**Two-channel fast wet transfer system**

**Who and why**
- Protein laboratories that move proteins from mini gels onto membranes every day. Today's tanks take an hour or more and are filled, cooled and emptied by hand.
- We want a benchtop instrument that does the wet transfer quickly and handles its own liquids.

**What it must do**
- Run one or two gels, each started and stopped independently.
- Finish a transfer within 20 minutes.
- Use at most 200 mL of buffer per gel at one filling, filled within 40 s.
- Draw buffer and water from bottles and return waste, through soft tube of 5 mm bore.
- Let nothing siphon when power fails.

**What goes in**
- Gel 80 x 70 x 1 mm, membrane 80 x 90 mm, sponge pads 80 x 90 x 3 mm.
- The gel holder opens flat on the bench. Opening or closing takes at most 25 N, lifting it out at most 10 N.
- Keys work with gloves, click, and need at most 5 N.

**Limits**
- 320 mm wide over the tube connections, 480 mm deep, 300 mm high.
- At most 8 kg, so that one person can move it.

**Safety and environment**
- Mains 100 to 240 V through an IEC 60320 C14 inlet; safety to IEC 61010-1.
- At most 30 V at the gel, switched off when the holder is lifted.
- Buffer stays below 65 °C even if the controller fails.
- 150 mL spilled on top, or a failed filling control, must not wet mains parts.
- Salty buffer inside; wiping with 70% ethanol outside.

**Business**
- 2,000 a year, as a middle-priced instrument.
- We are a plastics and sheet-metal instrument maker. Our press brake has one bend radius, 1.5 mm, and final assembly is by hand.

---

**Heat decides the liquid system**

A fast transfer means current, and current means heat. I set the output at 24 V, under the 30 V limit, and at most 2 A a channel: 48 W. In 15 minutes that is 43 kJ, which would warm 140 mL of buffer by 74 K. Absorbing it between 25 and 65 °C would take about 260 mL, over the 200 mL allowed. A cooler for two channels would have to move 96 W and would need its own heat sink. The pumps are needed anyway, so I let them exchange the buffer when it reaches 48 °C. From 25 °C that takes 0.14 x 4180 x 23 / 48 = 280 s, so 15 minutes at full current use four fills. I accept the extra buffer.

Since the channels must start independently, each has its own fill pump and drain pump. A shared pump would make one gel wait for the other. Each channel has three normally closed valves: buffer, water and drain. They shut when power drops, so no bottle or chamber can siphon. A pump gives 300 mL/min, which fills 140 mL in 28 s.

**Upright holders, one behind the other**

Laid flat, each holder would need about 138 x 159 mm, and gas from the lower electrode would rise into the sponge. At 2 A that is 15 mL/min of hydrogen or half as much oxygen. Upright, the gas climbs past the stack and leaves by notches beside the slot.

Side by side, two chambers with 154 mm flanges take 308 mm. Housing walls and a 20 mm side connection bring that to 334, over the 320 limit. So the slots stand one behind the other, 70 mm apart.

Electronics under the chambers would add at least the supply's 30 mm to a 264 mm instrument and would lie beneath every leak. I put them behind a steel splash wall instead. The supply hangs under a shelf at 135 mm and the control board stands on it. The seven-inch display sits above them, tilted 32 degrees.

**The cassette**

The stack stands on the sill of a 92 x 82 mm window, 2 mm larger than the membrane each way. Between the two meshes there is 6.2 mm: two sponges squeezed from 3 to 2.5, the gel at 1 and the membrane at 0.2. The rims meet as a hard stop, so the user's hand doesn't set the pressure. A lattice 3 mm deep backs each sponge and lets buffer and current through.

The leaves turn on a 4 mm titanium pin through eleven knuckles. Latches would hold harder, but they add moving pieces that trap salt. Three pairs of magnets close the cassette, and in its slot the walls, 0.5 mm away on each face, keep it shut. I estimate 20 N from the magnets at the lip, against 4 to 9 N from the sponges. Firm sponges with a thick gel could push with 15 N, which leaves little margin. If the rims part, the magnets need a stronger grade than N35, still within 25 N at the lip.

Frames and meshes are glass-filled PP, which stands the buffer and stays stiff. The frames are moulded onto the mesh rims. A key on the anode leaf meets a rib in the chamber if the cassette goes in reversed.

**The chamber**

Two moulded halves of glass-filled PP close over a 2 mm silicone cord with twelve screws. One piece would need a core 130 mm deep and only 17 mm thick, and would leave no way to fit the electrodes from inside. The floor falls 6 mm to a drain in the middle.

Up to the level sensor the empty chamber holds about 122 x 17 x 107 mm, or 222 mL. Cassette, stack and electrodes take up some 80, which leaves about 140. An overflow sits 11 mm above the level sensor and 8 mm below the mouth. At the pump's full 5 mL/s, its 6 mm bore sees only 0.18 m/s. The hose leads out through the base floor, so a failed sensor wets the bench instead of the electronics.

The electrodes are titanium plates 0.8 mm thick, 14 mm apart. The anode would grow oxide, so it needs platinum. A 0.1 mm sheet of it would weigh 16 g; a sputtered layer of 2 µm weighs 0.3 g. The cathode stays bare. A 55 °C thermostat in each anode lead breaks the current without help from the controller.

**Keeping drips away from mains**

The green deck has a recess 7.5 mm deep that falls toward the front, and both slots stand on kerbs above it. The recess holds only drips; a larger spill runs over the front. Under each slot a collar enters the chamber's mouth, and a rib squeezes a 4 mm sponge gasket to 2.5. A polycarbonate guard continues the splash wall upward. It leaves room above its shoulders for the looms, so it stops direct spray but isn't a seal. Weep holes in the base drain a leak below the mains inlet.

**Housing, keys and processes**

At 2,000 a year, moulds pay for the shell, base, deck, cassette, chambers, keys and ports. They give the bosses, rebates and collars that a formed sheet could not. Shell and base are flame-retardant, with 3 mm walls and draft.

Chassis, splash wall and display straps are laser-cut galvanised steel, all bent at our 1.5 mm radius. The manifold is milled from PP: seven straight 5 mm galleries join six valves, with no long crossing cores in a mould. Films, gaskets and pads are die-cut.

Five keys swing on moulded arms over 7 mm snap domes, under a continuous film that keeps ethanol out. I estimate 3.5 N at the middle of a key, and 4 N for the wide key, whose arms are stiffer.

I buy the supply, display, pumps, valves, sensors, fan and fused inlet. The full load is 96 W for the gels, 14.4 for pumps, 12 for valves and 4 for display and fan: 126 W from a 150 W supply.

**Order of assembly**

1. Fit electrodes, O-rings and sensors to the chamber halves; screw the halves together and leak-test them.
2. Mount fan and pumps on the chassis and screw it into the base; fit the inlet.
3. Build the splash wall with supply, board, guard and manifold. Fit it, then the chambers, hoses and looms.
4. Fit deck, display, keys and ports to the shell. Lay it beside the base, connect it, lower it until the collars enter the chambers, and screw it down.
5. Close up and pin the cassettes; try each in both slots.

**Check against the brief**

- Two independent channels: met, with separate pumps, valves and outputs.
- Transfer in 20 minutes: to be tested.
- Fill of 200 mL in 40 s: the volume is met, at about 140 mL. One channel takes 28 s at the pump's rated flow. The time isn't shown for both at once, as they share one buffer tube; each pump must then still give 210 mL/min, to be measured.
- Bottle tubes of 5 mm bore: met; the barb's crest is 6.2 mm.
- No siphoning: met, as every path to a bottle has a normally closed valve.
- Gel, membrane and pads: met; the window is 92 x 82 mm, for pads of 90 x 80.
- Holder opens flat: met; the hinge passes 180 degrees.
- Opening and closing under 25 N: to be tested; I estimate 20 N at worst, with the cassette empty.
- Lifting under 10 N: to be tested; I estimate 2 to 4 N.
- Keys under 5 N, with a click: missed near the arms. I estimate 4 N at most in the middle of a key, but 3.5 x 29 / 15.5 = 6.5 N at a start key's inner edge. It needs softer domes before release; click and use with gloves are to be tested.
- Size: met, 273 x 429 x 264 mm over the ports, within 320 x 480 x 300.
- Mass under 8 kg: I estimate 6.2 kg; to be weighed.
- Mains and inlet: met, 100 to 240 V through a C14.
- IEC 61010-1: to be tested.
- 30 V at the gel: met, at 24 V.
- Off when lifted: a reed sensor reads the cassette's magnets; to be tested with the firmware.
- Buffer below 65 °C: to be tested; I estimate a 59 °C peak, as the thermostat lags.
- Spill and failed filling: to be tested with dyed water.
- Buffer and ethanol: materials chosen for both; wiping to be tested.
- Middle price: not costed.

design.py (build123d, millimetres) builds the pieces and their assembly, and ends with product, the parts list, where each made piece names the folder of its shop programs. Its other words: bodies: what moves as one, the first standing still; joins: how the copies of a body hold; joints: a tree, each at 0 in the pose drawn; stops: copies that meet at the end of a range; followers: pushed along until they touch; springs: their two ends; order: each copy with the way it comes from, and how far; show: about six seconds of the product at work; limbs: a latch, tab or flap that bends as part of its piece; yearly: how many are made in a year; spec: the ratings, loads, sizes and flows of such a product; harnesses: wires and cables with their ends, holds and runs, cut to length. Part 1 of 3:

FILE: design.py
"""Two-channel fast wet protein transfer system."""
from functools import cache
from math import asin, atan2, copysign, cos, degrees, radians, sin, sqrt, tan

from build123d import *


# Housing: three nested tiers with bowed sides, and a hood on top
WALL, DRAFT, BEAD, BEAD_H, BASE_DRAFT, BASE_INSET = 3, 1, 1.2, 4, 2, 2.6
FLOOR_Z, RIM_Z, REAR_RIM_Z, RIM_RAMP = 3, 38, 80, (240, 322)
NOTCH = [(56, RIM_Z), (42, 54)]
TOP_Y, TOP_Z, TOP_SLOPE, CREST_Y = 240, 185.5, 3.5, 272
NOSE_LEAN, NOSE_BOW, SIDE_BOW, EDGE_R, TIER_BLEND, HOOD_BLEND = 5, 700, 2300, 6, 2, 4
REAR_Y, REAR_LEAN, BASE_TAIL = 428, 12.5, 424
TIERS = [  # half width, y of the widest place, nose y, drop, nose radius, tail inset, tail radius
    (116.5, 300, 1.5, 0, 46, 30, 30),
    (121, 270, 14.5, 5, 42, 6, 42),
    (127, 240, 24.5, 11.5, 34, 2, 48)]
HOOD_HALF, HOOD_SLOPE, HOOD_R, HOOD_EDGE_R, SCREEN_Y, SCREEN_Z = 110.5, 32, 14, 5, 319, 230.5
LENS = [(95, 55), (95, -53), (74, -79)]
LENS_T, TAPE_T, WINDOW, LCD = 1, 0.3, (154, 86), (165, 100, 5.7)
OVERLAY = [(86, 241, 3), (82, 189, 6), (50, 189, 5), (37, 203, 5)]
OVERLAY_T, FILM_T, OVERLAY_SINK = 0.5, 0.1, 0.8
PANEL = [(48, 56, 3), (160, 59, 20), (280, 129, 20), (381, 132, 3), (372, 151, 3), (58, 142, 12)]
GROOVES = [(53, 60), (155, 62), (277, 132), (374, 134), (367, 150), (62, 140.5, 9)]
VENT_ROWS, VENT_PITCH, VENT_SLOPE, VENT_LEAN, VENT_COLUMN, VENT_CORNER = 11, 7.2, 1.5, 6.5, 28, (74.5, 137)
GRILLE_Z, PLATE_Z, PLATE = 131, 196, (110, 55, 0.2)
LOUVRE_W, LOUVRE_COLUMN, LOUVRE_PITCH = 18, 21, 5
PORT_Y, PORT_Z, PORT_OUT, PORT_IN, PORT_SQUARE = (152, 130, 108), 58, 9, 9, 8.2
POSTS = [(s * x, y, z) for x, y, z in ((96, 52, 155), (99, 232, 168)) for s in (-1, 1)]
POST_D, WEEP_HOLES = 17, [(s * 95, y) for y in (150, 310) for s in (-1, 1)]
RIBS = [(90, RIM_Z), (195, RIM_Z), (345, REAR_RIM_Z), (400, REAR_RIM_Z)]
FEET = [(s * 88, y) for y in (28, 402) for s in (-1, 1)]

# Deck
DECK = [(32, 186, 8), (46, 169, 8), (100, 169, 16), (93.5, 80, 400), (84, -5, 0)]
TONGUE = [(120, 220, 0), (120, 150, 0), (88, 150, 0), (85.5, 129, 7), (55, 129, 6), (40, 111, 6)]
RECESS = [(25, 175, 17), (39, 157, 10), (85, 157, 17), (84, 17, 22), (0, 6, 500)]
RECESS_Z, RECESS_LEAN, RECESS_EDGE_R = 178, 22, 1.8
DECK_T, DECK_PROUD, RECESS_DEPTH, PLINTH = 2.5, 0.3, 7.5, (144, 36)
DECK_SCREWS = [(s * x, y, z) for x, y, z in ((88, 70, 165), (89.5, 103, 167), (92, 148, 170)) for s in (-1, 1)]
COLLAR_T, COLLAR_H, SEAL_RIB, SEAL_RIB_H = 1.5, 16, (136, 36.5), 9.5
CHANNELS = {"A": (138, 175.5), "B": (68, 170.5)}  # y of the slot, z of its plinth
SLOT, VENT_NOTCH = (122, 17), (5, 30)

# Keys
KEY_Y, KEY_Z, KEY_T, KEY_TOP, KEY_POST_H = 215, 172.5, 1.5, OVERLAY_T - OVERLAY_SINK, 4.1
KEY_X, KEY_ROW, KEY_SIZE, WIDE_KEY, WIDE_KEY_Y = 61, 11, (27, 14), (42, 14), 16
KEY_ROOT_X, KEY_ROOT_Y, KEY_GAP, LAMP_X, KEY_PLUG_Y = 32, -5, 0.1, 8, 5
DOME_D, DOME_T, DOME_RISE, SPACER, CARRIER_T = 7, 0.05, 0.25, (150, 48, 0.3), 0.05
DOME_R = (DOME_D**2 / 4 + DOME_RISE**2) / (2 * DOME_RISE)
KEY_POSTS = [(x, 0) for x in (-83, -28, 28, 83)]
KEYS = {"up": (-KEY_X, KEY_ROW), "down": (-KEY_X, -KEY_ROW), "setting": (0, WIDE_KEY_Y),
        "start A": (KEY_X, KEY_ROW), "start B": (KEY_X, -KEY_ROW)}
KEY_NETS = ["+5V", "GND", *(f"KEY{k}" for k in range(1, 6))]

# Cassette and chamber halves: x across, y up from the plinth, z out from the middle plane
FRAME_W, FRAME_T, HINGE_Y, KNUCKLES, KNUCKLE_D, KNUCKLE_L, PIN_D = 120, 4, -130, range(-5, 6), 8, 10, 4
PIN_L, KNURL_L, KNURL_D, TIGHT_BORE, FREE_BORE, HEEL, GUIDE_X, LIFT = len(KNUCKLES) * KNUCKLE_L, 6, 4.2, 4, 4.2, 4.4, 55, 300
RAIL_T, RAIL_RIB, RAIL_RAMP, FENCE_T, FENCE_H = 8, 2.8, 10, 1.5, 2.9
HANDLE_W, HANDLE_TOP, HANDLE_H, HANDLE_T, HANDLE_WALL = 138, 90, 23.5, 10, 2.5
SCOOP_R, SCOOP_H, SCOOP_Z, BUTTON_D, BUTTON_Y, BUTTON_Z = 52, 15.5, 5.5, 12.5, 7.5, 1.3
STACK_Y, STACK_ROOM = -76, (92, 82)  # for an 80 x 90 membrane
MESH, MESH_Z, MESH_PITCH, MESH_HOLE = (101, 91, 3), 3.1, 5, 4
MEMBRANE, GEL, SPONGE, AWAY = (90, 80, 0.2), (80, 70, 1), (90, 80, 2.5), 450
MAGNET_D, MAGNET_H, SIDE_MAGNET_H, SIDE_MAGNETS, COVER = 10, 3, 4, [(-42, -20), (42, -20)], (15, 15, 0.5)  # NdFeB N35, above the buffer
TANK_FLOOR, TANK_SUMP, TANK_MOUTH, TANK_Z, FLANGE_X, FLANGE_T, MOUTH_Z = -135.5, -141.5, -12, SLOT[1] / 2, 77, 4, 20.5
HEAD_W, CHIMNEY_W, HEAD_FLOOR, HEAD_Z, WELL_D, WELL_Z = 92, 8, -36.5, 15.3, 10.5, 17
CORD_D, CORD_X, CORD_GROOVE, JOINT_BOSS_Z = 2, 67.3, (2.7, 1.5), 10
JOINT_SCREWS = [(s * x, y) for x, y in (*((72.5, -22 - 34 * k) for k in range(4)), (60, -144.5), (20, -148.5)) for s in (-1, 1)]
TANK_FOOT, FOOT_X, FOOT_Z, FOOT_T, FOOT_WASHER_T, BOSS_Z, HEAD_BOSS_Z, REED_Z = -135.2, 62, 26, 3, 0.8, 14.5, 23, 18
FILL_AT, OVERFLOW_AT, LEVEL_AT, DRAIN_AT = (-14, -29), (-34, -20), (36, -31), (0, TANK_SUMP + 1.5)
CUTOUT_AT, PROBE_AT, LUG_AT, REED_SCREWS = (48.5, -55), (48.5, -97), (-82, -39), [(-41, -28), (-27, -28)]
TANK_PORTS = [  # place, thread, its inner and outer end
    (FILL_AT, 6, HEAD_Z, HEAD_BOSS_Z), (OVERFLOW_AT, 10, HEAD_Z, HEAD_BOSS_Z), (LEVEL_AT, 8, WELL_Z, HEAD_BOSS_Z),
    *((at, 6, TANK_Z, BOSS_Z) for at in (DRAIN_AT, CUTOUT_AT, PROBE_AT))]
ELECTRODE, ELECTRODE_Z, STUD_D, STUD_L, STUD_THREAD, STUD_COLLAR, STUD_NUT_H = (*STACK_ROOM, 0.8), 7, 5, 20, 14, (12, 1.5), 4.7
SEAT_Z = ELECTRODE_Z + ELECTRODE[2] + STUD_COLLAR[1]
GASKET_T, RING_SEAT, LUG_Z, LUG_T, CHAMFER = 4, 1.2, BOSS_Z + 1 + STUD_NUT_H, 0.8, 0.5

# Chassis and what stands on it
SHEET_T, BEND_R, BOARD_T, STRAP_T, STRAP_W, STRAP_X = 1.5, 1.5, 1.6, 1, 14, 70
FOAM, FOAM_GAP = (12, 92, 2), 1.4
CHASSIS_Z, CHASSIS_W, CHASSIS_Y = 14.5, 164, (30, 420)
CHASSIS_SCREWS = [(s * 62, y) for y in (58, 148, 290, 385) for s in (-1, 1)]
SPLASH_Y, SPLASH_W, SPLASH_FOOT, SHELF_Z, SHELF_END = 275, 216, 18, 135, 381
SPLASH_SCREWS, SHELF_POSTS = [(s * 74, 263.5) for s in (-1, 1)], [(s * 102, 374, SHELF_Z) for s in (-1, 1)]
GUARD = [(44, 129), (44, 112), (119, 112), (119, 158), (82, 158), (82, 177), (61, 177), (61, 192)]
GUARD_T, GUARD_SCREWS = 1, [(s * 62, 122) for s in (-1, 1)]
TIES = {"A": (-80, 102), "B": (-96, 102), "valves": (80, 102), "pumps": (96, 102), "foot": (80, 52)}
PUMP_X, PUMP_Y, PUMP_HOLES, PAD_T, PAD_GAP = (-39, -3, 33, 69), 216, 70, 2, 1.7
PUMP_BARB, PUMP_LEAD = (8, -19, 34), (0, 28, 18)
MANIFOLD, MANIFOLD_Z, MANIFOLD_SCREWS = (84, 70, 30), 93, [(-37, -30), (37, 30)]
VALVE_X, VALVE_Y, VALVE_PORT, VALVE_SCREW = 10, 18, 4, 12
GALLERY_D, FEED_Z, OUTLET_Z, DRAIN_X, PORT_D, TAP_DEPTH, INSERT = 5, 14.5, 6.5, 29, 3, 8, (4, 6)
BARB_L, NECK_R, BORE, ELBOW_R, ELBOW_Z, HOSE_D, CLIP_T = 11, 2.1, 2.5, 5, 7, 6, 0.3
SPILL_BORE, SPILL_NECK, SPILL_HOSE_D, SPILL_R, SPILL_Z, SPILL_X = 6, 8.2, 11, 7, 8, 100
SPOUTS = [(SPILL_X, y + HEAD_BOSS_Z + SPILL_Z) for y, _ in CHANNELS.values()]
SUPPLY, SUPPLY_AT, SUPPLY_SCREWS = (159, 97, 30), (12, 330.5), [(-39, 0), (39, 0)]
BOARD, BOARD_Y, STANDOFF_H = (160, 84), 328, 10
BOARD_HOLES = [(x, y) for x in (-75, 0, 75) for y in (-37, 37)]
KEY_BOARD, DISPLAY_SOCKET, INLET_DEPTH = (176, 52), (0, 20, -12), 22
TERMINAL_X, TERMINAL_Z, TERMINAL_PITCH = -88, -18, 9.5
FAN, FAN_HOLES, REAR_SCREW_X = (60, 60, 15), [(x, y) for x in (-25, 25) for y in (-25, 25)], 74
INLET_AT, INLET_HOLE, SOCKET_AT, ROCKER_AT, EARTH_AT = (-45, 48), (47.5, 27.5), (-10, 4), (15, 0, 0), (25, 48)
THROW, POLES, STEM_W, STEM_L, PLUNGER_D, PLUNGER_L = 20, [(-2.8, 0), (2.8, 0)], 5, 9.5, 3, 7.5  # the inlet's switch
SPRING_Z, SPRING_D, SPRING_WIRE, SPRING_L = 1.5, 2.8, 0.3, 6
BLADE, BLADE_BEND, BLADE_TILT, SWITCH_FLOOR = (3, 17, 0.5), 10, 5, -16
STEM, BLADE_SLOPE = Rot(X=THROW / 2), BLADE_BEND + BLADE_TILT
PLUNGER_REACH = SPRING_L + PLUNGER_L - PLUNGER_D / 2 - SPRING_Z
FULCRUM_Z = -(PLUNGER_REACH * cos(radians(THROW / 2 + BLADE_SLOPE)) + PLUNGER_D / 2 + BLADE[2]) / cos(radians(BLADE_SLOPE))

FRONT = Plane.XZ
SCREEN = Plane(Location((0, SCREEN_Y, SCREEN_Z), (HOOD_SLOPE, 0, 0)))
KEYPAD = Plane(Location((0, TOP_Y, TOP_Z), (TOP_SLOPE, 0, 0)) * Pos(0, KEY_Y - TOP_Y))
ON = (Align.CENTER, Align.CENTER, Align.MIN)
CUT = Mode.SUBTRACT
FLIP = Rot(X=180)


def slope(angle):
    return tan(radians(angle))


def top_z(y):
    return TOP_Z + (y - TOP_Y) * slope(TOP_SLOPE)


def rear_y(z):
    return REAR_Y - (z - REAR_RIM_Z) * slope(REAR_LEAN)


def rear_wall(z, depth=0):
    """A plane in the leaning rear wall that looks outward."""
    return Plane(Location((0, rear_y(z), z), (REAR_LEAN - 90, 0, 0))).offset(-depth)


def left_wall(y, z):
    """A place on the bowed left wall that looks outward."""
    half, widest = TIERS[2][:2]
    x = half - (z - RIM_Z) * slope(DRAFT) - SIDE_BOW + sqrt(SIDE_BOW**2 - (y - widest)**2)
    return Pos(-x, y, z) * Rot(Z=degrees(asin((widest - y) / SIDE_BOW))) * Rot(Y=DRAFT - 90)


def both(points):
    """The right half of an outline with its mirror image."""
    return points + [(-p[0], *p[1:]) for p in reversed(points) if p[0]]


def outline(points, radius=0, grow=0):
    """A polygon with round corners, grown all round; a third number is that corner's own radius."""
    corners = [Vector(p[:2]) for p in points]
    ways = [(b - a).normalized() for a, b in zip(corners, corners[1:] + corners)]
    grow *= copysign(1, sum(a.cross(b).Z for a, b in zip(corners, corners[1:] + corners)))
    turns = list(zip(ways[-1:] + ways, ways))
    corners = [c + (a + b).cross(Vector(0, 0, grow)) / (1 + a.dot(b)) for c, (a, b) in zip(corners, turns)]
    with BuildSketch() as s:
        Polygon(*corners, align=None)
        for p, corner, (a, b) in zip(points, corners, turns):
            if r := (*p, radius)[2]:
                fillet(s.vertices().sort_by_distance(corner)[0], r + grow * copysign(1, a.cross(b).Z))
    return s.sketch


def rect(x0, x1, y0, y1, radius=0):
    return outline([(x0, y0), (x1, y0), (x1, y1), (x0, y1)], radius)


def pad(width, height, radius=0, at=(0, 0)):
    return rect(at[0] - width / 2, at[0] + width / 2, at[1] - height / 2, at[1] + height / 2, radius)


def prism(sketch, start, end, plane=Plane.XY, taper=0):
    with BuildPart() as p:
        with BuildSketch(plane.offset(start)):
            add(sketch)
        extrude(amount=end - start, taper=taper)
    return p.part


def dots(points, d):
    with BuildSketch() as s:
        with Locations(*points):
            Circle(d / 2)
    return s.sketch


def pegs(points, d, start, end, plane=Plane.XY, taper=0):
    """Round bosses or holes, d across at their start."""
    return prism(dots(points, d), start, end, plane, taper)


def turned(points):
    with BuildPart() as p:
        with BuildSketch(Plane.XZ):
            add(outline(points))
        revolve()
    return p.part


def folded(path, width, thickness):
    """A strip of sheet along its middle line in y and z."""
    with BuildPart() as p:
        with BuildSketch(Plane.YZ):
            with BuildLine():
                FilletPolyline(*path, radius=BEND_R + thickness / 2)
            trace(line_width=thickness)
        extrude(amount=width / 2, both=True)
    return p.part


# ---------------------------------------------------------------- housing
@cache
def crown(inset, level=0):
    """Nose, top and tail of a tier; the first tier's nose is bowed in plan."""
    _, _, nose, drop, nose_r, tail, tail_r = TIERS[level]
    brow, ledge, low = top_z(nose + 12) - drop, TOP_Z - 3 - drop, -20
    nose_y = lambda z: nose + (z - RIM_Z) * slope(NOSE_LEAN)
    side = outline([(nose_y(low), low), (rear_y(low) - tail, low), (rear_y(ledge) - tail, ledge, tail_r),
                    (CREST_Y, top_z(CREST_Y) - drop, 500), (nose_y(brow), brow, nose_r)], grow=-inset)
    if level:
        return prism(side, -140, 140, Plane.YZ)
    bow = Axis((0, NOSE_BOW, 0), (0, 0, 1))
    with BuildPart() as p:
        with BuildSketch(Plane.YZ):
            add(side)
        revolve(axis=bow, revolution_arc=70)
    return p.part.rotate(bow, -35)


def flank(level, inset, side=1):
    """The drafted cone that bows one side of a tier."""
    half, widest = TIERS[level][:2]
    low, high = (SIDE_BOW - inset - (z - RIM_Z) * slope(DRAFT) for z in (0, 200))
    return Pos(side * (half - SIDE_BOW), widest) * Rot(Z=90) * Solid.make_cone(low, high, 200)


def tier(level, inset):
    with BuildPart() as p:
        add(crown(inset, level) & flank(level, inset, 1) & flank(level, inset, -1))
        sides = [p.faces().sort_by(Axis.X)[k] for k in (0, -1)]
        fillet([e for f in sides for e in f.edges() if e.center().Z > 1], EDGE_R - inset)
    return p.part


def hood(inset):
    face_z = lambda y: SCREEN_Z + (y - SCREEN_Y) * slope(HOOD_SLOPE)
    peak = face_z(rear_y(0)) / (1 + slope(HOOD_SLOPE) * slope(REAR_LEAN))
    half = lambda z: HOOD_HALF - inset - (z - TOP_Z) * slope(DRAFT)
    with BuildPart() as p:
        side = [(KEY_Y, -20), (rear_y(-20), -20), (rear_y(peak), peak, HOOD_R), (KEY_Y, face_z(KEY_Y), HOOD_R)]
        add(prism(outline(side, grow=-inset), -140, 140, Plane.YZ))
        add(prism(outline(both([(half(0), 0), (half(300), 300)])), 0, -500, FRONT), mode=Mode.INTERSECT)
        fillet([e for e in p.edges() if abs(e.center().X) > 1 and e.center().Z > 1], HOOD_EDGE_R - inset)
    return p.part


def blended(a, b, radius):
    with BuildPart() as p:
        add(a)
        add(b)
        fillet([e for e in p.edges(Select.NEW) if e.center().Z > 1], radius)
    return p.part


def hull(inset):
    first, second, third = (tier(level, inset) for level in range(3))
    return blended(blended(first, hood(inset), HOOD_BLEND), blended(second, third, TIER_BLEND), TIER_BLEND)


def under_rim(rise=0):
    """All that lies below the stepped seam between shell and base."""
    with BuildPart() as p:
        add(prism(outline([(-80, -80), (520, -80), (520, REAR_RIM_Z), (RIM_RAMP[1], REAR_RIM_Z, 30),
                           (RIM_RAMP[0], RIM_Z, 30), (-80, RIM_Z)], grow=rise), -200, 200, Plane.YZ))
        notch = both([(70, 0, 0), (70, RIM_Z, 0), *NOTCH])
        add(prism(outline(notch, 7, rise), 80, -30, FRONT))
    return p.part


def deck_zone(grow):
    with BuildPart() as p:
        add(prism(outline(both(DECK), grow=grow), 90, 210))
        add(prism(outline(both(TONGUE), grow=grow), 20, -220, FRONT), mode=Mode.INTERSECT)
    return p.part


def basin(grow):
    """The sloping walls of the deck's drip recess."""
    with BuildPart() as p:
        for z in (143, 186):
            with BuildSketch(Plane.XY.offset(z)):
                add(outline(both(RECESS), grow=grow + (z - RECESS_Z) * slope(RECESS_LEAN)))
        loft(ruled=True)
    return p.part


def overlay_shape(grow=0):
    return outline([(x, y - KEY_Y, r) for x, y, r in both(OVERLAY)], grow=grow)


def key_shapes(grow=0):
    """Five keys; the two in front lose their inner corner."""
    w, h = KEY_SIZE[0] / 2, KEY_SIZE[1] / 2
    with BuildSketch() as s:
        with Locations(KEYS["start A"]):
            add(outline(both([(w, -h), (w, h)]), 3, grow))
        with Locations(KEYS["start B"]):
            add(outline([(9 - w, -h), (w, -h), (w, h), (-w - 2, h)], 3, grow))
        mirror(about=Plane.YZ)
        add(pad(WIDE_KEY[0] + 2 * grow, WIDE_KEY[1] + 2 * grow, 3 + grow, KEYS["setting"]))
    return s.sketch


def side_vents():
    """A sunk panel with eleven grooves, pierced in four columns."""
    rows = [Pos(VENT_CORNER[0] - k * VENT_PITCH * slope(VENT_LEAN), VENT_CORNER[1] - k * VENT_PITCH) * Rot(Z=VENT_SLOPE)
            for k in range(VENT_ROWS)]
    with BuildSketch() as grooves:
        with Locations(*rows):
            Rectangle(700, 4.2)
        add(outline(GROOVES), mode=Mode.INTERSECT)
    with BuildSketch() as slots:
        with Locations(*[row * Pos(k * VENT_COLUMN, 0) for row in rows for k in range(4)]):
            Rectangle(VENT_COLUMN - 4, 3.2)
        add(outline(GROOVES, grow=-0.5), mode=Mode.INTERSECT)
    with BuildPart() as p:
        for sketch, depth in ((outline(PANEL), 0.4), (grooves.sketch, 1.4)):
            add(prism(sketch, 112, 135, Plane.YZ) - flank(2, depth))
        add(prism(slots.sketch, 112, 135, Plane.YZ))
    return p.part


def upright(plane, sketch, height):
    """A pocket in a sloping face, with its walls along the mould's pull."""
    return Solid.extrude((plane * sketch).face(), (0, 0, height))


def louvres():
    """Six columns of thirteen slots, whose sills slope outward and shed drips."""
    slot = prism(outline([(-4.5, -0.8), (1.5, -2.9), (1.5, 1.5), (-4.5, 1.4)]), -LOUVRE_W / 2, LOUVRE_W / 2, Plane.YZ)
    rows = [GRILLE_Z + k * LOUVRE_PITCH for k in range(-6, 7)]
    return [Pos((k - 2.5) * LOUVRE_COLUMN, rear_y(z), z) * slot for z in rows for k in range(6)]


def port_square(play=0):
    """The neck that keeps a port from turning in the shell"""
    return Rot(Z=45) * pad(PORT_SQUARE + play, PORT_SQUARE + play, 1.5)


@cache
def shell_outside():
    with BuildSketch() as screw_holes:
        with Locations((-REAR_SCREW_X, GRILLE_Z), (REAR_SCREW_X, GRILLE_Z)):
            SlotOverall(5.6, 4.5, rotation=90)
    with BuildPart() as p:
        add([hull(0), hull(-BEAD) & under_rim(BEAD_H)])
        # rebate and opening for the deck, seats for overlay and lens
        add([deck_zone(0.3) - crown(DECK_T - DECK_PROUD),
             upright(KEYPAD.offset(-OVERLAY_SINK), overlay_shape(0.4), 2),
             upright(SCREEN.offset(-LENS_T - TAPE_T), Pos(0, -0.4) * outline(both(LENS), 7, 0.7), 3)], mode=CUT)
        add([basin(DECK_T + 0.6),
             prism(Pos(0, KEY_Y) * key_shapes(0.3), KEY_Z + 4, 190, taper=-DRAFT),
             upright(SCREEN.offset(-WALL - 0.5), pad(WINDOW[0] + 2, WINDOW[1] + 3, 1, (0, -0.8)), 5),
             *(Pos(at) * turned([(0, -WALL), (1.7, -WALL), (1.7, 0), (3.2, 0), (3.5, 16), (0, 16)]) for at in DECK_SCREWS)], mode=CUT)
        # vents and port holes
        add([side_vents(), *louvres(), prism(screw_holes.sketch, 28 - REAR_Y, -REAR_Y, FRONT),
             *(prism(Pos(y, PORT_Z) * port_square(0.4), -135, -115, Plane.YZ) for y in PORT_Y)], mode=CUT)
    return p.part


def strap_path():
    """The display strap's middle line: tab, riser, the run behind the display, tab."""
    low, high = (SCREEN.from_local_coords((0, s * (LCD[1] / 2 + 4), -WALL - LCD[2] - FOAM_GAP - STRAP_T / 2)) for s in (-1, 1))
    return [(low.Y - 15, low.Z - 11), (low.Y, low.Z - 11), (low.Y, low.Z), (high.Y, high.Z), (high.Y + 13, high.Z)]


STRAP_HOLES = [(strap_path()[0][0] + 5, strap_path()[0][1]), (strap_path()[-1][0] - 5, strap_path()[-1][1])]


@cache
def shell_room():
    """The inside of the shell, less its ledge, bosses and ribs"""
    bosses = [((x, y), z, 7.2, 2.8, 14) for x, y, z in POSTS]
    bosses += [((x, y + KEY_Y), KEY_Z + KEY_T, 6, 2.3, 7) for x, y in KEY_POSTS]
    bosses += [((s * STRAP_X, y), z + STRAP_T / 2, 6, 2.3, 9.5) for y, z in STRAP_HOLES for s in (-1, 1)]
    stays = [(SCREEN.from_local_coords((0, s * LCD[1] / 2, -WALL - back)), s, rise) for s, back, rise in ((-1, 0, 0.5), (1, LCD[2], 8.5))]
    with BuildPart() as p:
        add([hood(WALL), *(tier(level, WALL) for level in range(3))])
        add(deck_zone(WALL) - crown(DECK_T - DECK_PROUD + WALL), mode=CUT)
        add([*(pegs([(x, y)], 10.5, z - DECK_T, z + 14, taper=-DRAFT) for x, y, z in DECK_SCREWS),
             *(pegs([at], d, z, z + 24, taper=-0.5) for at, z, d, _, _ in bosses),
             *(upright(SCREEN.offset(-WALL - 2.5), pad(1.8, 60, at=(s * (LCD[0] / 2 + 1.2), 0)), 4) for s in (-1, 1)),
             *(prism(pad(80, 1.6, at=(0, at.Y + 1.05 * s)), at.Z - 2.5, at.Z + rise, taper=-0.5) for at, s, rise in stays)], mode=CUT)
        add([pegs([at], pilot, z - 1, z + depth) for at, z, _, pilot, depth in bosses])
    return p.part


def make_shell():
    with BuildPart() as p:
        add(shell_outside())
        add(shell_room() + under_rim(), mode=CUT)
    return p.part


def half_width(y, level=2):
    return TIERS[level][0] - (y - TIERS[level][1])**2 / (2 * SIDE_BOW)


def tub(inset):
    """The base's drafted body, which follows the tiers of the shell in plan."""
    back, tail = BASE_INSET + inset, BASE_TAIL - inset
    side = lambda y, level=2: (half_width(y, level) - back, y)
    noses = [t[2] + back for t in TIERS]
    corner = side(noses[0] + side(noses[1], 0)[0]**2 / (2 * NOSE_BOW), 0)
    with BuildSketch() as plan:
        with BuildLine():
            Polyline(corner, side(noses[1], 0), side(noses[1], 1), side(noses[2], 1), side(noses[2]))
            ThreePointArc(side(noses[2]), side(TOP_Y), side(tail))
            mirror(about=Plane.YZ)
            ThreePointArc(corner, (0, noses[0]), (-corner[0], corner[1]))
            Line(side(tail), (-side(tail)[0], tail))
        make_face()
        for points, radius in (([corner, side(noses[1], 1), side(noses[2]), side(tail)], 4.5 - inset),
                               ([side(noses[1], 0), side(noses[2], 1)], 1 + inset)):
            fillet([plan.vertices().sort_by_distance(Vector(at))[0] for at in both(points)], radius)
    return prism(plan.sketch, FLOOR_Z + inset, REAR_RIM_Z + 10, taper=-BASE_DRAFT)


def inlet_hole():
    return prism(pad(*INLET_HOLE, 1, INLET_AT), 10 - BASE_TAIL, -500, FRONT)


def make_base():
    with BuildPart() as p:
        add(tub(0) & under_rim())
        add([tub(WALL), inlet_hole()], mode=CUT)
        for y, rim in RIBS:  # their tips locate the shell
            wall = lambda z: half_width(y) - BASE_INSET - 2 + z * slope(BASE_DRAFT)
            tip = half_width(y) - WALL - 0.4 - (rim - RIM_Z) * slope(DRAFT)
            rib = outline([(wall(5), 5), (wall(rim), rim - 0.5), (tip, rim - 0.5), (tip - 0.3, rim + 3), (tip - 4, rim + 3), (wall(5) - 7, 5)])
            rib = prism(rib, -y - 2, -y + 2, FRONT) & prism(pad(300, 2.6, at=(0, y)), 0, rim + 4, taper=0.5)
            add([rib, rib.mirror(Plane.YZ)])
        # hollow posts for shell and shelf, bosses for the chassis, and holes that let a leak out
        add([pegs(CHASSIS_SCREWS, 6.5, FLOOR_Z + 1, CHASSIS_Z, taper=DRAFT),
             *(pegs([(x, y)], POST_D, z, FLOOR_Z + 1, taper=-DRAFT) for x, y, z in POSTS + SHELF_POSTS)])
        add([pegs(CHASSIS_SCREWS, 2.3, FLOOR_Z + 2.5, CHASSIS_Z), pegs(WEEP_HOLES, 4, FLOOR_Z, FLOOR_Z + WALL),
             *(pegs([(x, y)], POST_D - 5, z - WALL, 0, taper=-DRAFT) + pegs([(x, y)], 3.9, z - 5, z)
               for x, y, z in POSTS + SHELF_POSTS)], mode=CUT)
        # spouts that lead the overflow hoses out under the floor
        add(pegs(SPOUTS, SPILL_NECK + 0.6, FLOOR_Z + WALL, FLOOR_Z + WALL + BARB_L, taper=DRAFT))
        add(pegs(SPOUTS, SPILL_BORE, FLOOR_Z + WALL + BARB_L, 0, taper=-0.5), mode=CUT)
    return p.part


def plinth(depth):
    """The level seat of a cassette's handle."""
    with BuildPart() as p:
        add(prism(pad(PLINTH[0] - 2 * depth, PLINTH[1] - 2 * depth, 8 - 2 * depth), -depth, -11, taper=-20))
        fillet(p.edges().group_by(Axis.Z)[-1], 3 - depth)
    return p.part


@cache
def under_deck(depth):
    """All that lies under the deck's face, or under a face this far below it."""
    with BuildPart() as p:
        add(crown(depth - DECK_PROUD))
        add(basin(depth) - Pos(Z=-RECESS_DEPTH) * crown(depth - DECK_PROUD), mode=CUT)
        if not depth:
            fillet(p.edges(Select.NEW), RECESS_EDGE_R)
        add([Pos(0, y, z) * plinth(depth) for y, z in CHANNELS.values()])
    return p.part


def collar():
    """Pilots a chamber's mouth under its slot, and leads drips past the gasket"""
    with BuildPart() as p:
        add(prism(pad(SLOT[0] + 2 * COLLAR_T, SLOT[1] + 2 * COLLAR_T, 1 + COLLAR_T), -COLLAR_H, -1, taper=-0.5))
        chamfer(p.edges().group_by(Axis.Z)[0], 0.7)
    return p.part


def make_deck():
    seal_rib = pad(*SEAL_RIB, 2) - pad(SEAL_RIB[0] - 2 * COLLAR_T, SEAL_RIB[1] - 2 * COLLAR_T, 0.5)
    with BuildPart() as p:
        add(under_deck(0) & deck_zone(0))
        add(under_deck(DECK_T), mode=CUT)
        for y, z in CHANNELS.values():  # a level rib presses into the gasket
            add([Pos(0, y, z) * collar(), Pos(0, y, z) * prism(seal_rib, -SEAL_RIB_H, 0, taper=-0.5) & under_deck(DECK_T - 0.3)])
            with Locations((0, y, z)):  # slot with a lead-in; gas leaves by the notches
                add(prism(pad(*SLOT, 1), -COLLAR_H, 1, taper=-0.5) + prism(pad(*VENT_NOTCH, 0.5), -COLLAR_H, 1, taper=-0.5)
                    + prism(pad(*SLOT, 1), -1, 1, taper=-35), mode=CUT)
        add([pegs([(x, y)], 5.8, z, top_z(y) - 1.5, taper=-0.5) for x, y, z in DECK_SCREWS])
        add([pegs([(x, y)], 2.3, z, z + 7.6) for x, y, z in DECK_SCREWS], mode=CUT)
    return p.part


def cut_sheet(thickness, shape, *holes):
    with BuildPart() as p:
        with BuildSketch():
            add(shape)
            for hole in holes:
                add(hole, mode=CUT)
        extrude(amount=thickness)
    return p.part


def make_lens():
    return cut_sheet(LENS_T, outline(both(LENS), 7))


def make_lens_tape():
    return cut_sheet(TAPE_T, outline(both(LENS), 7), pad(*WINDOW, 0.5))


def make_overlay():
    return cut_sheet(OVERLAY_T, overlay_shape(), key_shapes(0.8))


def make_key_film():
    """Bonded all over the overlay, it keeps spills out of the key holes."""
    return cut_sheet(FILM_T, overlay_shape())


def make_rating_plate():
    return cut_sheet(PLATE[2], pad(*PLATE[:2], 2))


def make_key_cluster():
    reach = KEY_X + KEY_SIZE[0] / 2 + 3
    with BuildPart() as p:
        with BuildSketch():
            add(rect(-KEY_BOARD[0] / 2, KEY_BOARD[0] / 2, -26, 31, 3))
            add([rect(s * KEY_ROOT_X, s * reach, -21, 21, 1) for s in (-1, 1)] + [rect(-24, 24, KEY_ROOT_Y, 26, 1)], mode=CUT)
            for x, y in KEYS.values():
                for s in (-1, 1):
                    add(rect(copysign(KEY_ROOT_X, x), x, y + 4 * s - 1.5, y + 4 * s + 1.5) if x else rect(12 * s, 15 * s, KEY_ROOT_Y, y))
        extrude(amount=KEY_T)
        for wall, mode in ((0, Mode.ADD), (KEY_T, CUT)):
            add(prism(key_shapes(-wall), 0, 18, taper=DRAFT) - prism(pad(200, 80), KEY_TOP - wall, 20, Plane(Pos(0, -KEY_Y, -KEY_Z) * KEYPAD.location)), mode=mode)
        for x, y in KEYS.values():  # plungers
            add(pegs([(x, y)], 2.2, SPACER[2] + CARRIER_T + KEY_GAP - KEY_POST_H, top_z(KEY_Y + y) - KEY_Z + KEY_TOP - KEY_T / 2, taper=-0.5))
        add(pegs(KEY_POSTS, 6.4, 0, -KEY_POST_H, taper=DRAFT))
        add(pegs(KEY_POSTS, 3.3, -KEY_POST_H, KEY_T), mode=CUT)
    return p.part


def make_key_board():
    return cut_sheet(BOARD_T, pad(*KEY_BOARD, 3), dots(KEY_POSTS, 3.2))


def make_key_dome():
    """Hard strip that stands on the board's ring pad, and snaps through onto the middle pad"""
    with BuildPart() as p:
        with BuildSketch(Plane.XZ):
            with Locations((0, DOME_RISE - DOME_R)):
                Circle(DOME_R + DOME_T)
                Circle(DOME_R, mode=CUT)
            add(rect(0, DOME_D / 2, -1, 1), mode=Mode.INTERSECT)
        revolve()
    return p.part


def key_sheet(thickness, *pockets):
    """Self-adhesive film on the key board, clear of posts, plug pins, lamps and resistors"""
    windows = [pad(3, 5, 1, (x + s * (LAMP_X + 0.2), y)) for x, y in KEYS.values() for s in (-1, 1)]
    return cut_sheet(thickness, pad(*SPACER[:2], 3), dots(KEY_POSTS[1:3], 7), pad(20, 4, 1, (0, KEY_PLUG_Y)), *windows, *pockets)


def make_key_spacer():
    """Its pockets centre the domes on their pads"""
    return key_sheet(SPACER[2], dots(KEYS.values(), DOME_D + 0.3))


def make_key_carrier():
    """Sticks to the domes' crowns, and shuts their pockets"""
    return key_sheet(CARRIER_T)


def make_display_strap():
    with BuildPart() as p:
        add(folded(strap_path(), STRAP_W, STRAP_T))
        add([pegs([(0, y)], 3.4, z - 1, z + 1) for y, z in STRAP_HOLES], mode=CUT)
    return p.part


def make_display_pad():
    """Drawn before its strap squeezes it against the display"""
    return cut_sheet(FOAM[2], pad(*FOAM[:2], 2))


def barb(start, way=1, neck=NECK_R):
    """Outline of a barb from its root to its tip; inside the housing, for tube of 4 mm bore."""
    crest = BARB_L - 5
    return [(r, start + way * z) for r, z in ((neck, 0), (neck, crest), (neck + 0.4, crest), (neck - 0.2, BARB_L), (BORE / 2, BARB_L))]


def port_pin(way):
    return pegs([(0, 0)], BORE, 0, way * (PORT_IN + BARB_L + 30), taper=-0.5)


def make_port():
    """Bulkhead union with an M8 x 1 thread; its outer barb takes tube of 5 mm bore."""
    with BuildPart() as p:
        with BuildSketch():
            RegularPolygon(6, 6, major_radius=False)
        extrude(amount=3)
        add(prism(outline(both([(0, 0), (7, 0.07), (7, 2.8), (0, 3)])), -8, 8, Plane.YZ), mode=Mode.INTERSECT)
        add(turned([*barb(PORT_OUT, neck=2.7)[::-1], (3.5, PORT_OUT), (3.5, 1), (4, 1), (4, -PORT_IN), *barb(-PORT_IN, -1)]))
        add(prism(port_square(), 0.5 - WALL, 1))
        add([port_pin(1), port_pin(-1)], mode=CUT)
    return p.part


# ---------------------------------------------------------------- cassette
def handle(inset):
    """Half of the arched handle with its finger scoop."""
    with BuildPart() as p:
        arch = both([(HANDLE_W / 2, -10, 0), (HANDLE_W / 2, 2, 8), (HANDLE_TOP / 2, HANDLE_H, 10)])
        add(prism(outline(arch, grow=-inset), 0, HANDLE_T - inset, taper=DRAFT))
        fillet([e for e in p.edges().group_by(Axis.Z)[-1] if e.center().Y > inset - 9], 5 - inset)
        add(prism(rect(-80, 80, -20, inset), 0, HANDLE_T, taper=-0.5), mode=CUT)
        add(pegs([(0, SCOOP_H - SCOOP_R)], 2 * (SCOOP_R + inset), SCOOP_Z - inset, HANDLE_T, taper=-12), mode=CUT)
    return p.part


def pin_bore(d, start, end):
    return pegs([(HINGE_Y, 0)], d, start, end, Plane.YZ)


def leaf_plate():
    """A plate between two grooved rails, which keep it straight against the sponges and lead it into the slot"""
    heel, inner, outer = HINGE_Y + HEEL, MESH[0] / 2 + 0.5, FRAME_W / 2
    with BuildPart() as p:
        add(prism(outline(both([(outer, heel, 4), (outer, 1, 0)])), 0, RAIL_T, taper=0.5))
        add([prism(rect(-inner, inner, HINGE_Y, 5), FRAME_T, RAIL_T, taper=-DRAFT),
             *(prism(rect(s * (inner + RAIL_RIB), s * (outer - RAIL_RIB), HINGE_Y, 5), FRAME_T - 0.5, RAIL_T, taper=-DRAFT) for s in (-1, 1)),
             prism(outline([(heel, FRAME_T), (heel + RAIL_RAMP, RAIL_T), (heel, RAIL_T)]), -outer, outer, Plane.YZ)], mode=CUT)
    return p.part


def window(margin, y=STACK_Y):
    return pad(STACK_ROOM[0] + 2 * margin, STACK_ROOM[1] + 2 * margin, 1 + margin, (0, y))


def mesh_plate():
    with BuildPart() as p:
        add(prism(pad(*MESH[:2], 2), 0, MESH[2], taper=DRAFT))
        chamfer(p.edges().group_by(Axis.Z)[-1], 1.8)
    return p.part


def frame(knuckles, bore, lips, margin):
    """One leaf of the cassette. It swings well past flat, so that a hand on the open cassette doesn't load the knuckles."""
    with BuildPart() as p:
        add(handle(0))
        with BuildSketch(mode=Mode.PRIVATE) as ribs:
            with GridLocations(16, 0, 7, 1):
                Rectangle(1.3, 4 * HANDLE_H)
            add(dots([(0, BUTTON_Y)], BUTTON_D + 4))
        add(handle(HANDLE_WALL) - prism(ribs.sketch, 0, HANDLE_T, taper=-DRAFT), mode=CUT)
        add([leaf_plate(), pegs(SIDE_MAGNETS, MAGNET_D + 5, FRAME_T, SIDE_MAGNET_H + 2, taper=30)])
        spans = [((k - 0.5) * KNUCKLE_L + 0.15, (k + 0.5) * KNUCKLE_L - 0.15) for k in knuckles]
        add([pin_bore(KNUCKLE_D, *span) + prism(rect(*span, HINGE_Y, HINGE_Y + HEEL + 1), 0, FRAME_T) for span in spans])
        add(pin_bore(bore, -PIN_L / 2, PIN_L / 2), mode=CUT)
        add(prism(window(margin), 0, FRAME_T, taper=DRAFT), mode=CUT)
        add(Pos(0, STACK_Y, MESH_Z) * mesh_plate(), mode=CUT)  # the leaf is moulded onto the rim of its mesh
        add([pegs([at], MAGNET_D + 0.2, 0, COVER[2] + SIDE_MAGNET_H + 0.1) + prism(pad(COVER[0] + 0.3, COVER[1] + 0.3, 3, at), 0, COVER[2])
             for at in SIDE_MAGNETS], mode=CUT)
        add(pegs([(0, BUTTON_Y)], BUTTON_D, BUTTON_Z, HANDLE_T), mode=CUT)
        for x0, x1 in lips:  # thumb lips lap over the other leaf
            lip = [(-1, 0), (0.5, 0), (0.6, -3), (1.7, -3), (1.8, 0), (1.5, 3), (-1, 4.5)]
            add(prism(Pos(HANDLE_H, 0) * outline(lip), x0, x1, Plane.YZ))
    return p.part


def make_anode_frame():
    with BuildPart() as p:
        add(frame(KNUCKLES[::2], TIGHT_BORE, [(-22, 22)], 0))
        add(prism(window(FENCE_T) - window(0), 0, -FENCE_H, taper=DRAFT))  # a fence keeps membrane, gel and top sponge in place
        add(prism(rect(-1.3, 1.3, -29, 0.8, 0.6), FRAME_T, HANDLE_T, taper=DRAFT))  # key against putting it in reversed
        add([prism(pad(2.2, 96, 1, (s * GUIDE_X, STACK_Y)), 0, 1.3) for s in (-1, 1)], mode=CUT)
    return p.part


def make_cathode_frame():
    with BuildPart() as p:
        add(frame(KNUCKLES[1::2], FREE_BORE, [(-37, -23), (23, 37)], FENCE_T + 0.5))
        add([prism(pad(1.6, 95, 0.7, (s * GUIDE_X, STACK_Y)), 0, -1) for s in (-1, 1)])
    return p.part


def make_mesh():
    hole = Pos(Z=MESH[2]) * FLIP * prism(pad(MESH_HOLE, MESH_HOLE), 0, MESH[2], taper=2 * DRAFT)
    with BuildPart() as p:
        add(mesh_plate())
        with GridLocations(MESH_PITCH, MESH_PITCH, STACK_ROOM[0] // MESH_PITCH, STACK_ROOM[1] // MESH_PITCH):
            add(hole, mode=CUT, clean=False)
    return p.part


def make_button():
    """Marks the pole, and shuts a closing magnet in."""
    return turned([(MAGNET_D / 2 + 0.1, 0), (BUTTON_D / 2, 0, 0.3), (BUTTON_D / 2, 2.8), (BUTTON_D / 2 - 0.1, 4.8, 0.6), (0, 5.3), (0, MAGNET_H + 0.1),
                   (MAGNET_D / 2 + 0.1, MAGNET_H + 0.1)])


def make_magnet_cover():
    """A foil, heat-sealed flat over a side magnet; these hold the cassette shut, and the left pair works the reed sensor"""
    return cut_sheet(COVER[2], pad(*COVER[:2], 3))


def make_hinge_pin():
    """It slips through ten knuckles; only its knurl bites, in the eleventh."""
    with BuildPart() as p:
        Cylinder(PIN_D / 2, PIN_L)
        chamfer(p.edges().filter_by(GeomType.CIRCLE), CHAMFER)
        add(pegs([(0, 0)], KNURL_D, PIN_L / 2 - KNURL_L, PIN_L / 2 - CHAMFER))
    return p.part


def make_layer(size):
    """Membrane, gel or 3 mm sponge, as squeezed in the shut cassette, where it stands on the window's sill."""
    return cut_sheet(size[2], pad(*size[:2], at=(0, (size[1] - STACK_ROOM[1]) / 2 + 0.05)))


# ---------------------------------------------------------------- chamber
def tank_outline(half, drop, radius, top=10):
    """Upright sides, and a floor that falls to the drain in the middle."""
    floor = TANK_SUMP + (TANK_FLOOR - TANK_SUMP) * half / (SLOT[0] / 2) - drop
    return [(-half, top), (-half, floor, radius), (0, TANK_SUMP - drop), (half, floor, radius), (half, top)]


def tank(head_w, wall):
    """The room for the cassette, a flared socket for the deck's collar, and a head space for gas and froth; grown by a wall."""
    half, step = SLOT[0] / 2, -COLLAR_H - 1
    flare = lambda size, play, lead: [(size - 1, step - 3), (size + COLLAR_T + play, step), (size + COLLAR_T + play, TANK_MOUTH - 2),
                                      (size + COLLAR_T + play + lead, TANK_MOUTH + 0.5), (size + COLLAR_T + play + lead, 10)]
    socket = both(flare(half, 1.1, 1.2)), [(y, z) for z, y in both(flare(TANK_Z, 0.2, 2.5))]
    head = both([(head_w / 2, HEAD_FLOOR - 8), (head_w / 2, 10)]), [(HEAD_FLOOR - 6, 0), (HEAD_FLOOR, HEAD_Z), (10, HEAD_Z), (10, 0)]
    with BuildPart() as p:
        add(prism(outline(tank_outline(half, 0, 1), grow=wall), 0, TANK_Z + wall, taper=DRAFT))
        for face, side in (socket, head):
            add(prism(outline(face, grow=wall), 0, MOUTH_Z, taper=DRAFT) & prism(outline(side, grow=wall), -FLANGE_X, FLANGE_X, Plane.YZ))
    return p.part

def chamber_half(head_w):
    """A tray with joint flange, mouth flange and two braced feet. Pips hold the electrode square and off the wall, so the rinse passes behind it."""
    sole, keel = TANK_FOOT + 0.8, JOINT_SCREWS[-1][1] - 4
    gusset = prism(outline([(sole, 0), (sole + 16, 0), (sole + 16, 10), (sole + 2, FOOT_Z + 3), (sole + 0.3, FOOT_Z + 3)]), -2, 2, Plane.YZ)
    gusset &= prism(pad(2.4, 40, at=(0, sole)), 0, FOOT_Z + 4, taper=0.5)
    pips = lambda y: [(s * (ELECTRODE[0] / 2 - 8), STACK_Y + y) for s in (-1, 1)]
    with BuildPart() as p:
        add(tank(head_w, WALL))
        split(bisect_by=FRONT.offset(1 - TANK_MOUTH))
        add([prism(rect(-FLANGE_X, FLANGE_X, keel, TANK_MOUTH - 1, 2) & outline(tank_outline(FLANGE_X, 13.5, 8)), 0, FLANGE_T, taper=DRAFT),
             prism(rect(0.5 - FLANGE_X, FLANGE_X - 0.5, TANK_MOUTH - WALL, TANK_MOUTH), 0, MOUTH_Z, taper=0.5),
             *(prism(pad(12, FOOT_T + 0.4, at=(s * FOOT_X, TANK_FOOT + FOOT_T / 2)), 0, FOOT_Z + 5, taper=0.5) for s in (-1, 1)),
             *(Pos(X=s * (FOOT_X - 5.8)) * gusset for s in (-1, 1)),
             pegs([(0, STACK_Y)], 13, TANK_Z, BOSS_Z, taper=DRAFT)])
        add([tank(head_w, 0), *(prism(rect(s * FOOT_X - 2.25, s * FOOT_X + 2.25, FOOT_Z - 2.25, FOOT_Z + 9, 2), -TANK_FOOT - 7, 1 - TANK_FOOT, FRONT) for s in (-1, 1))], mode=CUT)
        for d, depth in ((STUD_D + 0.2, BOSS_Z), (8.8, SEAT_Z + RING_SEAT), (STUD_COLLAR[0] + 0.4, SEAT_Z)):
            add(pegs([(0, STACK_Y)], d, 0, depth), mode=CUT)
        add([pegs(pips(-30) + pips(30), 3, TANK_Z, ELECTRODE_Z + ELECTRODE[2]), pegs(pips(-ELECTRODE[1] / 2 - 1.8), 3, TANK_Z, ELECTRODE_Z)])
    return p.part


def cord_path(top):
    """The U of the seal between the halves."""
    with BuildLine() as path:
        FilletPolyline(*[at[:2] for at in tank_outline(CORD_X, 3.5, 0, top)], radius=7)
    return path.wire()


def make_chamber_front():
    """Its chimney takes the cassette's key and the anode's gas."""
    with BuildPart() as p:
        add([chamber_half(CHIMNEY_W), pegs(JOINT_SCREWS, 6.4, 1, JOINT_BOSS_Z, taper=DRAFT), pegs(REED_SCREWS, 6, TANK_Z + 1, REED_Z, taper=0.5)])
        add([pegs(JOINT_SCREWS, 2.45, 0, JOINT_BOSS_Z, taper=0.5), pegs(REED_SCREWS, 2.4, REED_Z - 7.2, REED_Z)], mode=CUT)
        with BuildSketch():
            trace(cord_path(0), CORD_GROOVE[0])
        extrude(amount=CORD_GROOVE[1], mode=CUT)
        add(prism(pad(14, 16, 2, LUG_AT) - pad(3, 7, 1, LUG_AT), 0, WALL))  # eye for a cable tie
    return p.part


def make_chamber_back():
    """It has all the ports. A rib across the head space stops a reversed cassette; a dimple keeps the level prism well clear of the cassette."""
    with BuildPart() as p:
        add([chamber_half(HEAD_W), Part() + [pegs([at], d + 5.8, 1, top, taper=DRAFT) for at, d, _, top in TANK_PORTS] - tank(HEAD_W, 1)])
        add(prism(rect(-1.2, 1.2, HEAD_FLOOR - 4, TANK_MOUTH - 0.5), HEAD_Z + 0.5, TANK_Z + 0.1, taper=DRAFT) & tank(HEAD_W, 1))
        add([*(pegs([at], d, start - 0.2, top) for at, d, start, top in TANK_PORTS), pegs(JOINT_SCREWS, 3.1, 0, FLANGE_T)], mode=CUT)
        add(pegs([LEVEL_AT], WELL_D, HEAD_Z, WELL_Z), mode=CUT)
    return p.part


def make_chamber_cord():
    """Drawn before the screws squeeze it by a quarter; its ends meet the mouth gasket."""
    path = cord_path(TANK_MOUTH)
    with BuildPart() as p:
        with BuildSketch(Plane(path @ 0, z_dir=path % 0)):
            Circle(CORD_D / 2)
        sweep(path=path)
    return p.part


def make_electrode():
    """Titanium plate. The anode is etched and platinised, by sputtering as the shop has no bath for it"""
    return cut_sheet(ELECTRODE[2], pad(*ELECTRODE[:2], 3), dots([(0, 0)], STUD_D + 0.1))


def make_electrode_stud():
    """Its collar sets the plate square for welding and bears on the O-ring, so the weld needn't be tight."""
    with BuildPart() as p:
        Cylinder(STUD_D / 2, STUD_L, align=ON)
        chamfer(p.edges().sort_by(Axis.Z)[-1], CHAMFER)
        with Locations((0, 0, ELECTRODE[2])):
            Cylinder(STUD_COLLAR[0] / 2, STUD_COLLAR[1], align=ON)
    return p.part


def make_mouth_gasket():
    """Keeps gas and mist out of the housing. Closed-cell silicone sponge, drawn before the deck's rib squeezes it"""
    return cut_sheet(GASKET_T, pad(SEAL_RIB[0] + 6, 2 * MOUTH_Z, 4), pad(SEAL_RIB[0] - 6.5, 2 * HEAD_Z, 1))


# ---------------------------------------------------------------- chassis
DECK_Z, SHELF_TOP = CHASSIS_Z + SHEET_T, SHELF_Z + SHEET_T
SPLASH = FRONT.offset(-SPLASH_Y)
BACK = rear_wall(GRILLE_Z, WALL + 0.05)
PUMP_STUDS = [(x, PUMP_Y + s * PUMP_HOLES / 2) for x in PUMP_X for s in (-1, 1)]
TANK_SCREWS = {c: [(s * FOOT_X, y + t * FOOT_Z) for s in (-1, 1) for t in (-1, 1)] for c, (y, _) in CHANNELS.items()}
REAR_SCREWS = [(s * REAR_SCREW_X, 0) for s in (-1, 1)]


def chassis_path():
    """Floor, rear flange, and a lip that lies against the shell's rear wall."""
    tip, z = BACK.from_local_coords((0, -36, -SHEET_T / 2)), CHASSIS_Z + SHEET_T / 2
    return [(CHASSIS_Y[0], z), (CHASSIS_Y[1], z), (CHASSIS_Y[1], tip.Z - (CHASSIS_Y[1] - tip.Y) / slope(REAR_LEAN)), (tip.Y, tip.Z)]


def make_chassis():
    floor = [(CHASSIS_SCREWS, 3.4), (PUMP_STUDS, 3), (SPLASH_SCREWS, 4.2), (TANK_SCREWS["A"] + TANK_SCREWS["B"], 7.1)]
    with BuildPart() as p:
        add(folded(chassis_path(), CHASSIS_W, SHEET_T))
        add([pegs(points, d, CHASSIS_Z, DECK_Z) for points, d in floor], mode=CUT)
        add([pegs(points, d, -2, 1, BACK) for points, d in (([(0, 0)], FAN[0] - 4), (FAN_HOLES, 3), (REAR_SCREWS, 5.4))], mode=CUT)
        add([prism(pad(30, 54, 3, (s * 47, 0)), -2, 1, BACK) for s in (-1, 1)], mode=CUT)  # windows behind the outer louvres
        add(prism(pad(INLET_HOLE[0] + 8, INLET_HOLE[1] + 8, 3, INLET_AT) + dots([EARTH_AT], 4), 5 - CHASSIS_Y[1], -REAR_Y, FRONT), mode=CUT)
    return p.part


def splash_path():
    """Foot, wall, and the shelf that keeps supply and board above any spill."""
    y, low, high = SPLASH_Y + SHEET_T / 2, DECK_Z + SHEET_T / 2, SHELF_Z + SHEET_T / 2
    return [(SPLASH_Y - SPLASH_FOOT, low), (y, low), (y, high), (SHELF_END, high)]


def make_splash_wall():
    with BuildPart() as p:
        add(folded(splash_path(), SPLASH_W, SHEET_T))
        add([pegs(SPLASH_SCREWS, 3.4, DECK_Z, DECK_Z + SHEET_T),
             Pos(SUPPLY_AT) * pegs(SUPPLY_SCREWS, 3.4, SHELF_Z, SHELF_TOP),
             Pos(0, BOARD_Y) * pegs(BOARD_HOLES, 4.2, SHELF_Z, SHELF_TOP),
             pegs([at[:2] for at in SHELF_POSTS], 4.2, SHELF_Z, SHELF_TOP),
             Pos(Z=MANIFOLD_Z) * pegs(MANIFOLD_SCREWS, 5.4, -SHEET_T, 0, SPLASH), pegs(GUARD_SCREWS, 4.2, -SHEET_T, 0, SPLASH),
             *(prism(pad(2.5, 6, 1, (x + s * 4, z)), -SHEET_T, 0, SPLASH) for x, z in TIES.values() for s in (-1, 1))], mode=CUT)
    return p.part


def make_spray_guard():
    """Carries the splash wall on to the roof and sides; the looms cross on its shoulders, wide of the board, and the air passes below them."""
    return cut_sheet(GUARD_T, outline(both(GUARD), 2), dots(GUARD_SCREWS, 3.4))


VALVES = [(s * x, y) for s in (-1, 1) for x, y in ((VALVE_X, -VALVE_Y), (VALVE_X, VALVE_Y), (DRAIN_X, VALVE_PORT))]  # buffer, water, drain of A and B
VALVE_SCREWS = [(x, y + s * VALVE_SCREW) for x, y in VALVES for s in (-1, 1)]
FEED_Y = VALVE_Y + VALVE_PORT
VALVE_PORTS = [((x, row), FEED_Z if abs(row) in (0, FEED_Y) else OUTLET_Z) for x, y in VALVES for row in (y - VALVE_PORT, y + VALVE_PORT)]
GALLERIES = {  # mouth, the way that it looks, depth
    "buffer": ((-MANIFOLD[0] / 2, -FEED_Y, FEED_Z), (-1, 0, 0), 54),
    "water": ((-MANIFOLD[0] / 2, FEED_Y, FEED_Z), (-1, 0, 0), 54),
    "waste": ((-MANIFOLD[0] / 2, 0, FEED_Z), (-1, 0, 0), 73),
    "fill A": ((-VALVE_X, MANIFOLD[1] / 2, OUTLET_Z), (0, 1, 0), 51),
    "fill B": ((VALVE_X, MANIFOLD[1] / 2, OUTLET_Z), (0, 1, 0), 51),
    "drain A": ((-DRAIN_X, MANIFOLD[1] / 2, OUTLET_Z), (0, 1, 0), 29),
    "drain B": ((DRAIN_X, MANIFOLD[1] / 2, OUTLET_Z), (0, 1, 0), 29)}


def mouth(name):
    at, out, _ = GALLERIES[name]
    return Plane(at, x_dir=(0, 0, 1), z_dir=out).location


def tapped(d, thread, core, depth):
    """A drilled and tapped hole that runs down from z = 0."""
    return turned([(0, 0), (d / 2, 0), (d / 2, -thread), (core / 2, -thread), (core / 2, -depth), (0, -depth - core / 2 * slope(20))])


def make_manifold():
    """Two valves a channel let buffer or water to its fill pump; the third shuts its drain, so that it can't siphon to waste."""
    with BuildPart() as p:
        Box(*MANIFOLD, align=ON)
        for name, (_, _, depth) in GALLERIES.items():
            add(mouth(name) * tapped(6, TAP_DEPTH, GALLERY_D, depth), mode=CUT)
        add([pegs([at], PORT_D, z, MANIFOLD[2]) for at, z in VALVE_PORTS], mode=CUT)
        add(pegs(VALVE_SCREWS, INSERT[0], MANIFOLD[2] - INSERT[1] - 2, MANIFOLD[2]), mode=CUT)
        add(pegs(MANIFOLD_SCREWS, 4.5, 0, MANIFOLD[2]), mode=CUT)
    return p.part


def make_pump_pad():
    """Drawn before the lock nuts squeeze it by 15%."""
    return cut_sheet(PAD_T, pad(20, PUMP_HOLES + 10, 3), dots([(0, s * PUMP_HOLES / 2) for s in (-1, 1)], 3.4))


def make_control_board():
    return cut_sheet(BOARD_T, pad(*BOARD, 3), dots(BOARD_HOLES, 3.2))


# ---------------------------------------------------------------- bought units and standard parts
def make_display():
    with BuildPart() as p:
        add(prism(pad(*LCD[:2], 1), -LCD[2], 0))
        add(prism(pad(110, 64, 2), -LCD[2], DISPLAY_SOCKET[2]))
    return p.part


def make_pump():
    x, y, z = PUMP_BARB
    with BuildPart() as p:
        add([make_pump_pad(), prism(pad(30, 22, 3, (0, y)), PAD_T, z), pegs([(0, PUMP_LEAD[2])], 27, -y, -PUMP_LEAD[1], FRONT)])
        add([Pos(s * x, y) * turned([(BORE / 2, z), *barb(z)]) for s in (-1, 1)])
        add(pegs([(-x, y), (x, y)], BORE, z - 8, z) + prism(pad(20, 4, at=(0, y)), z - 11, z - 7), mode=CUT)
    return p.part
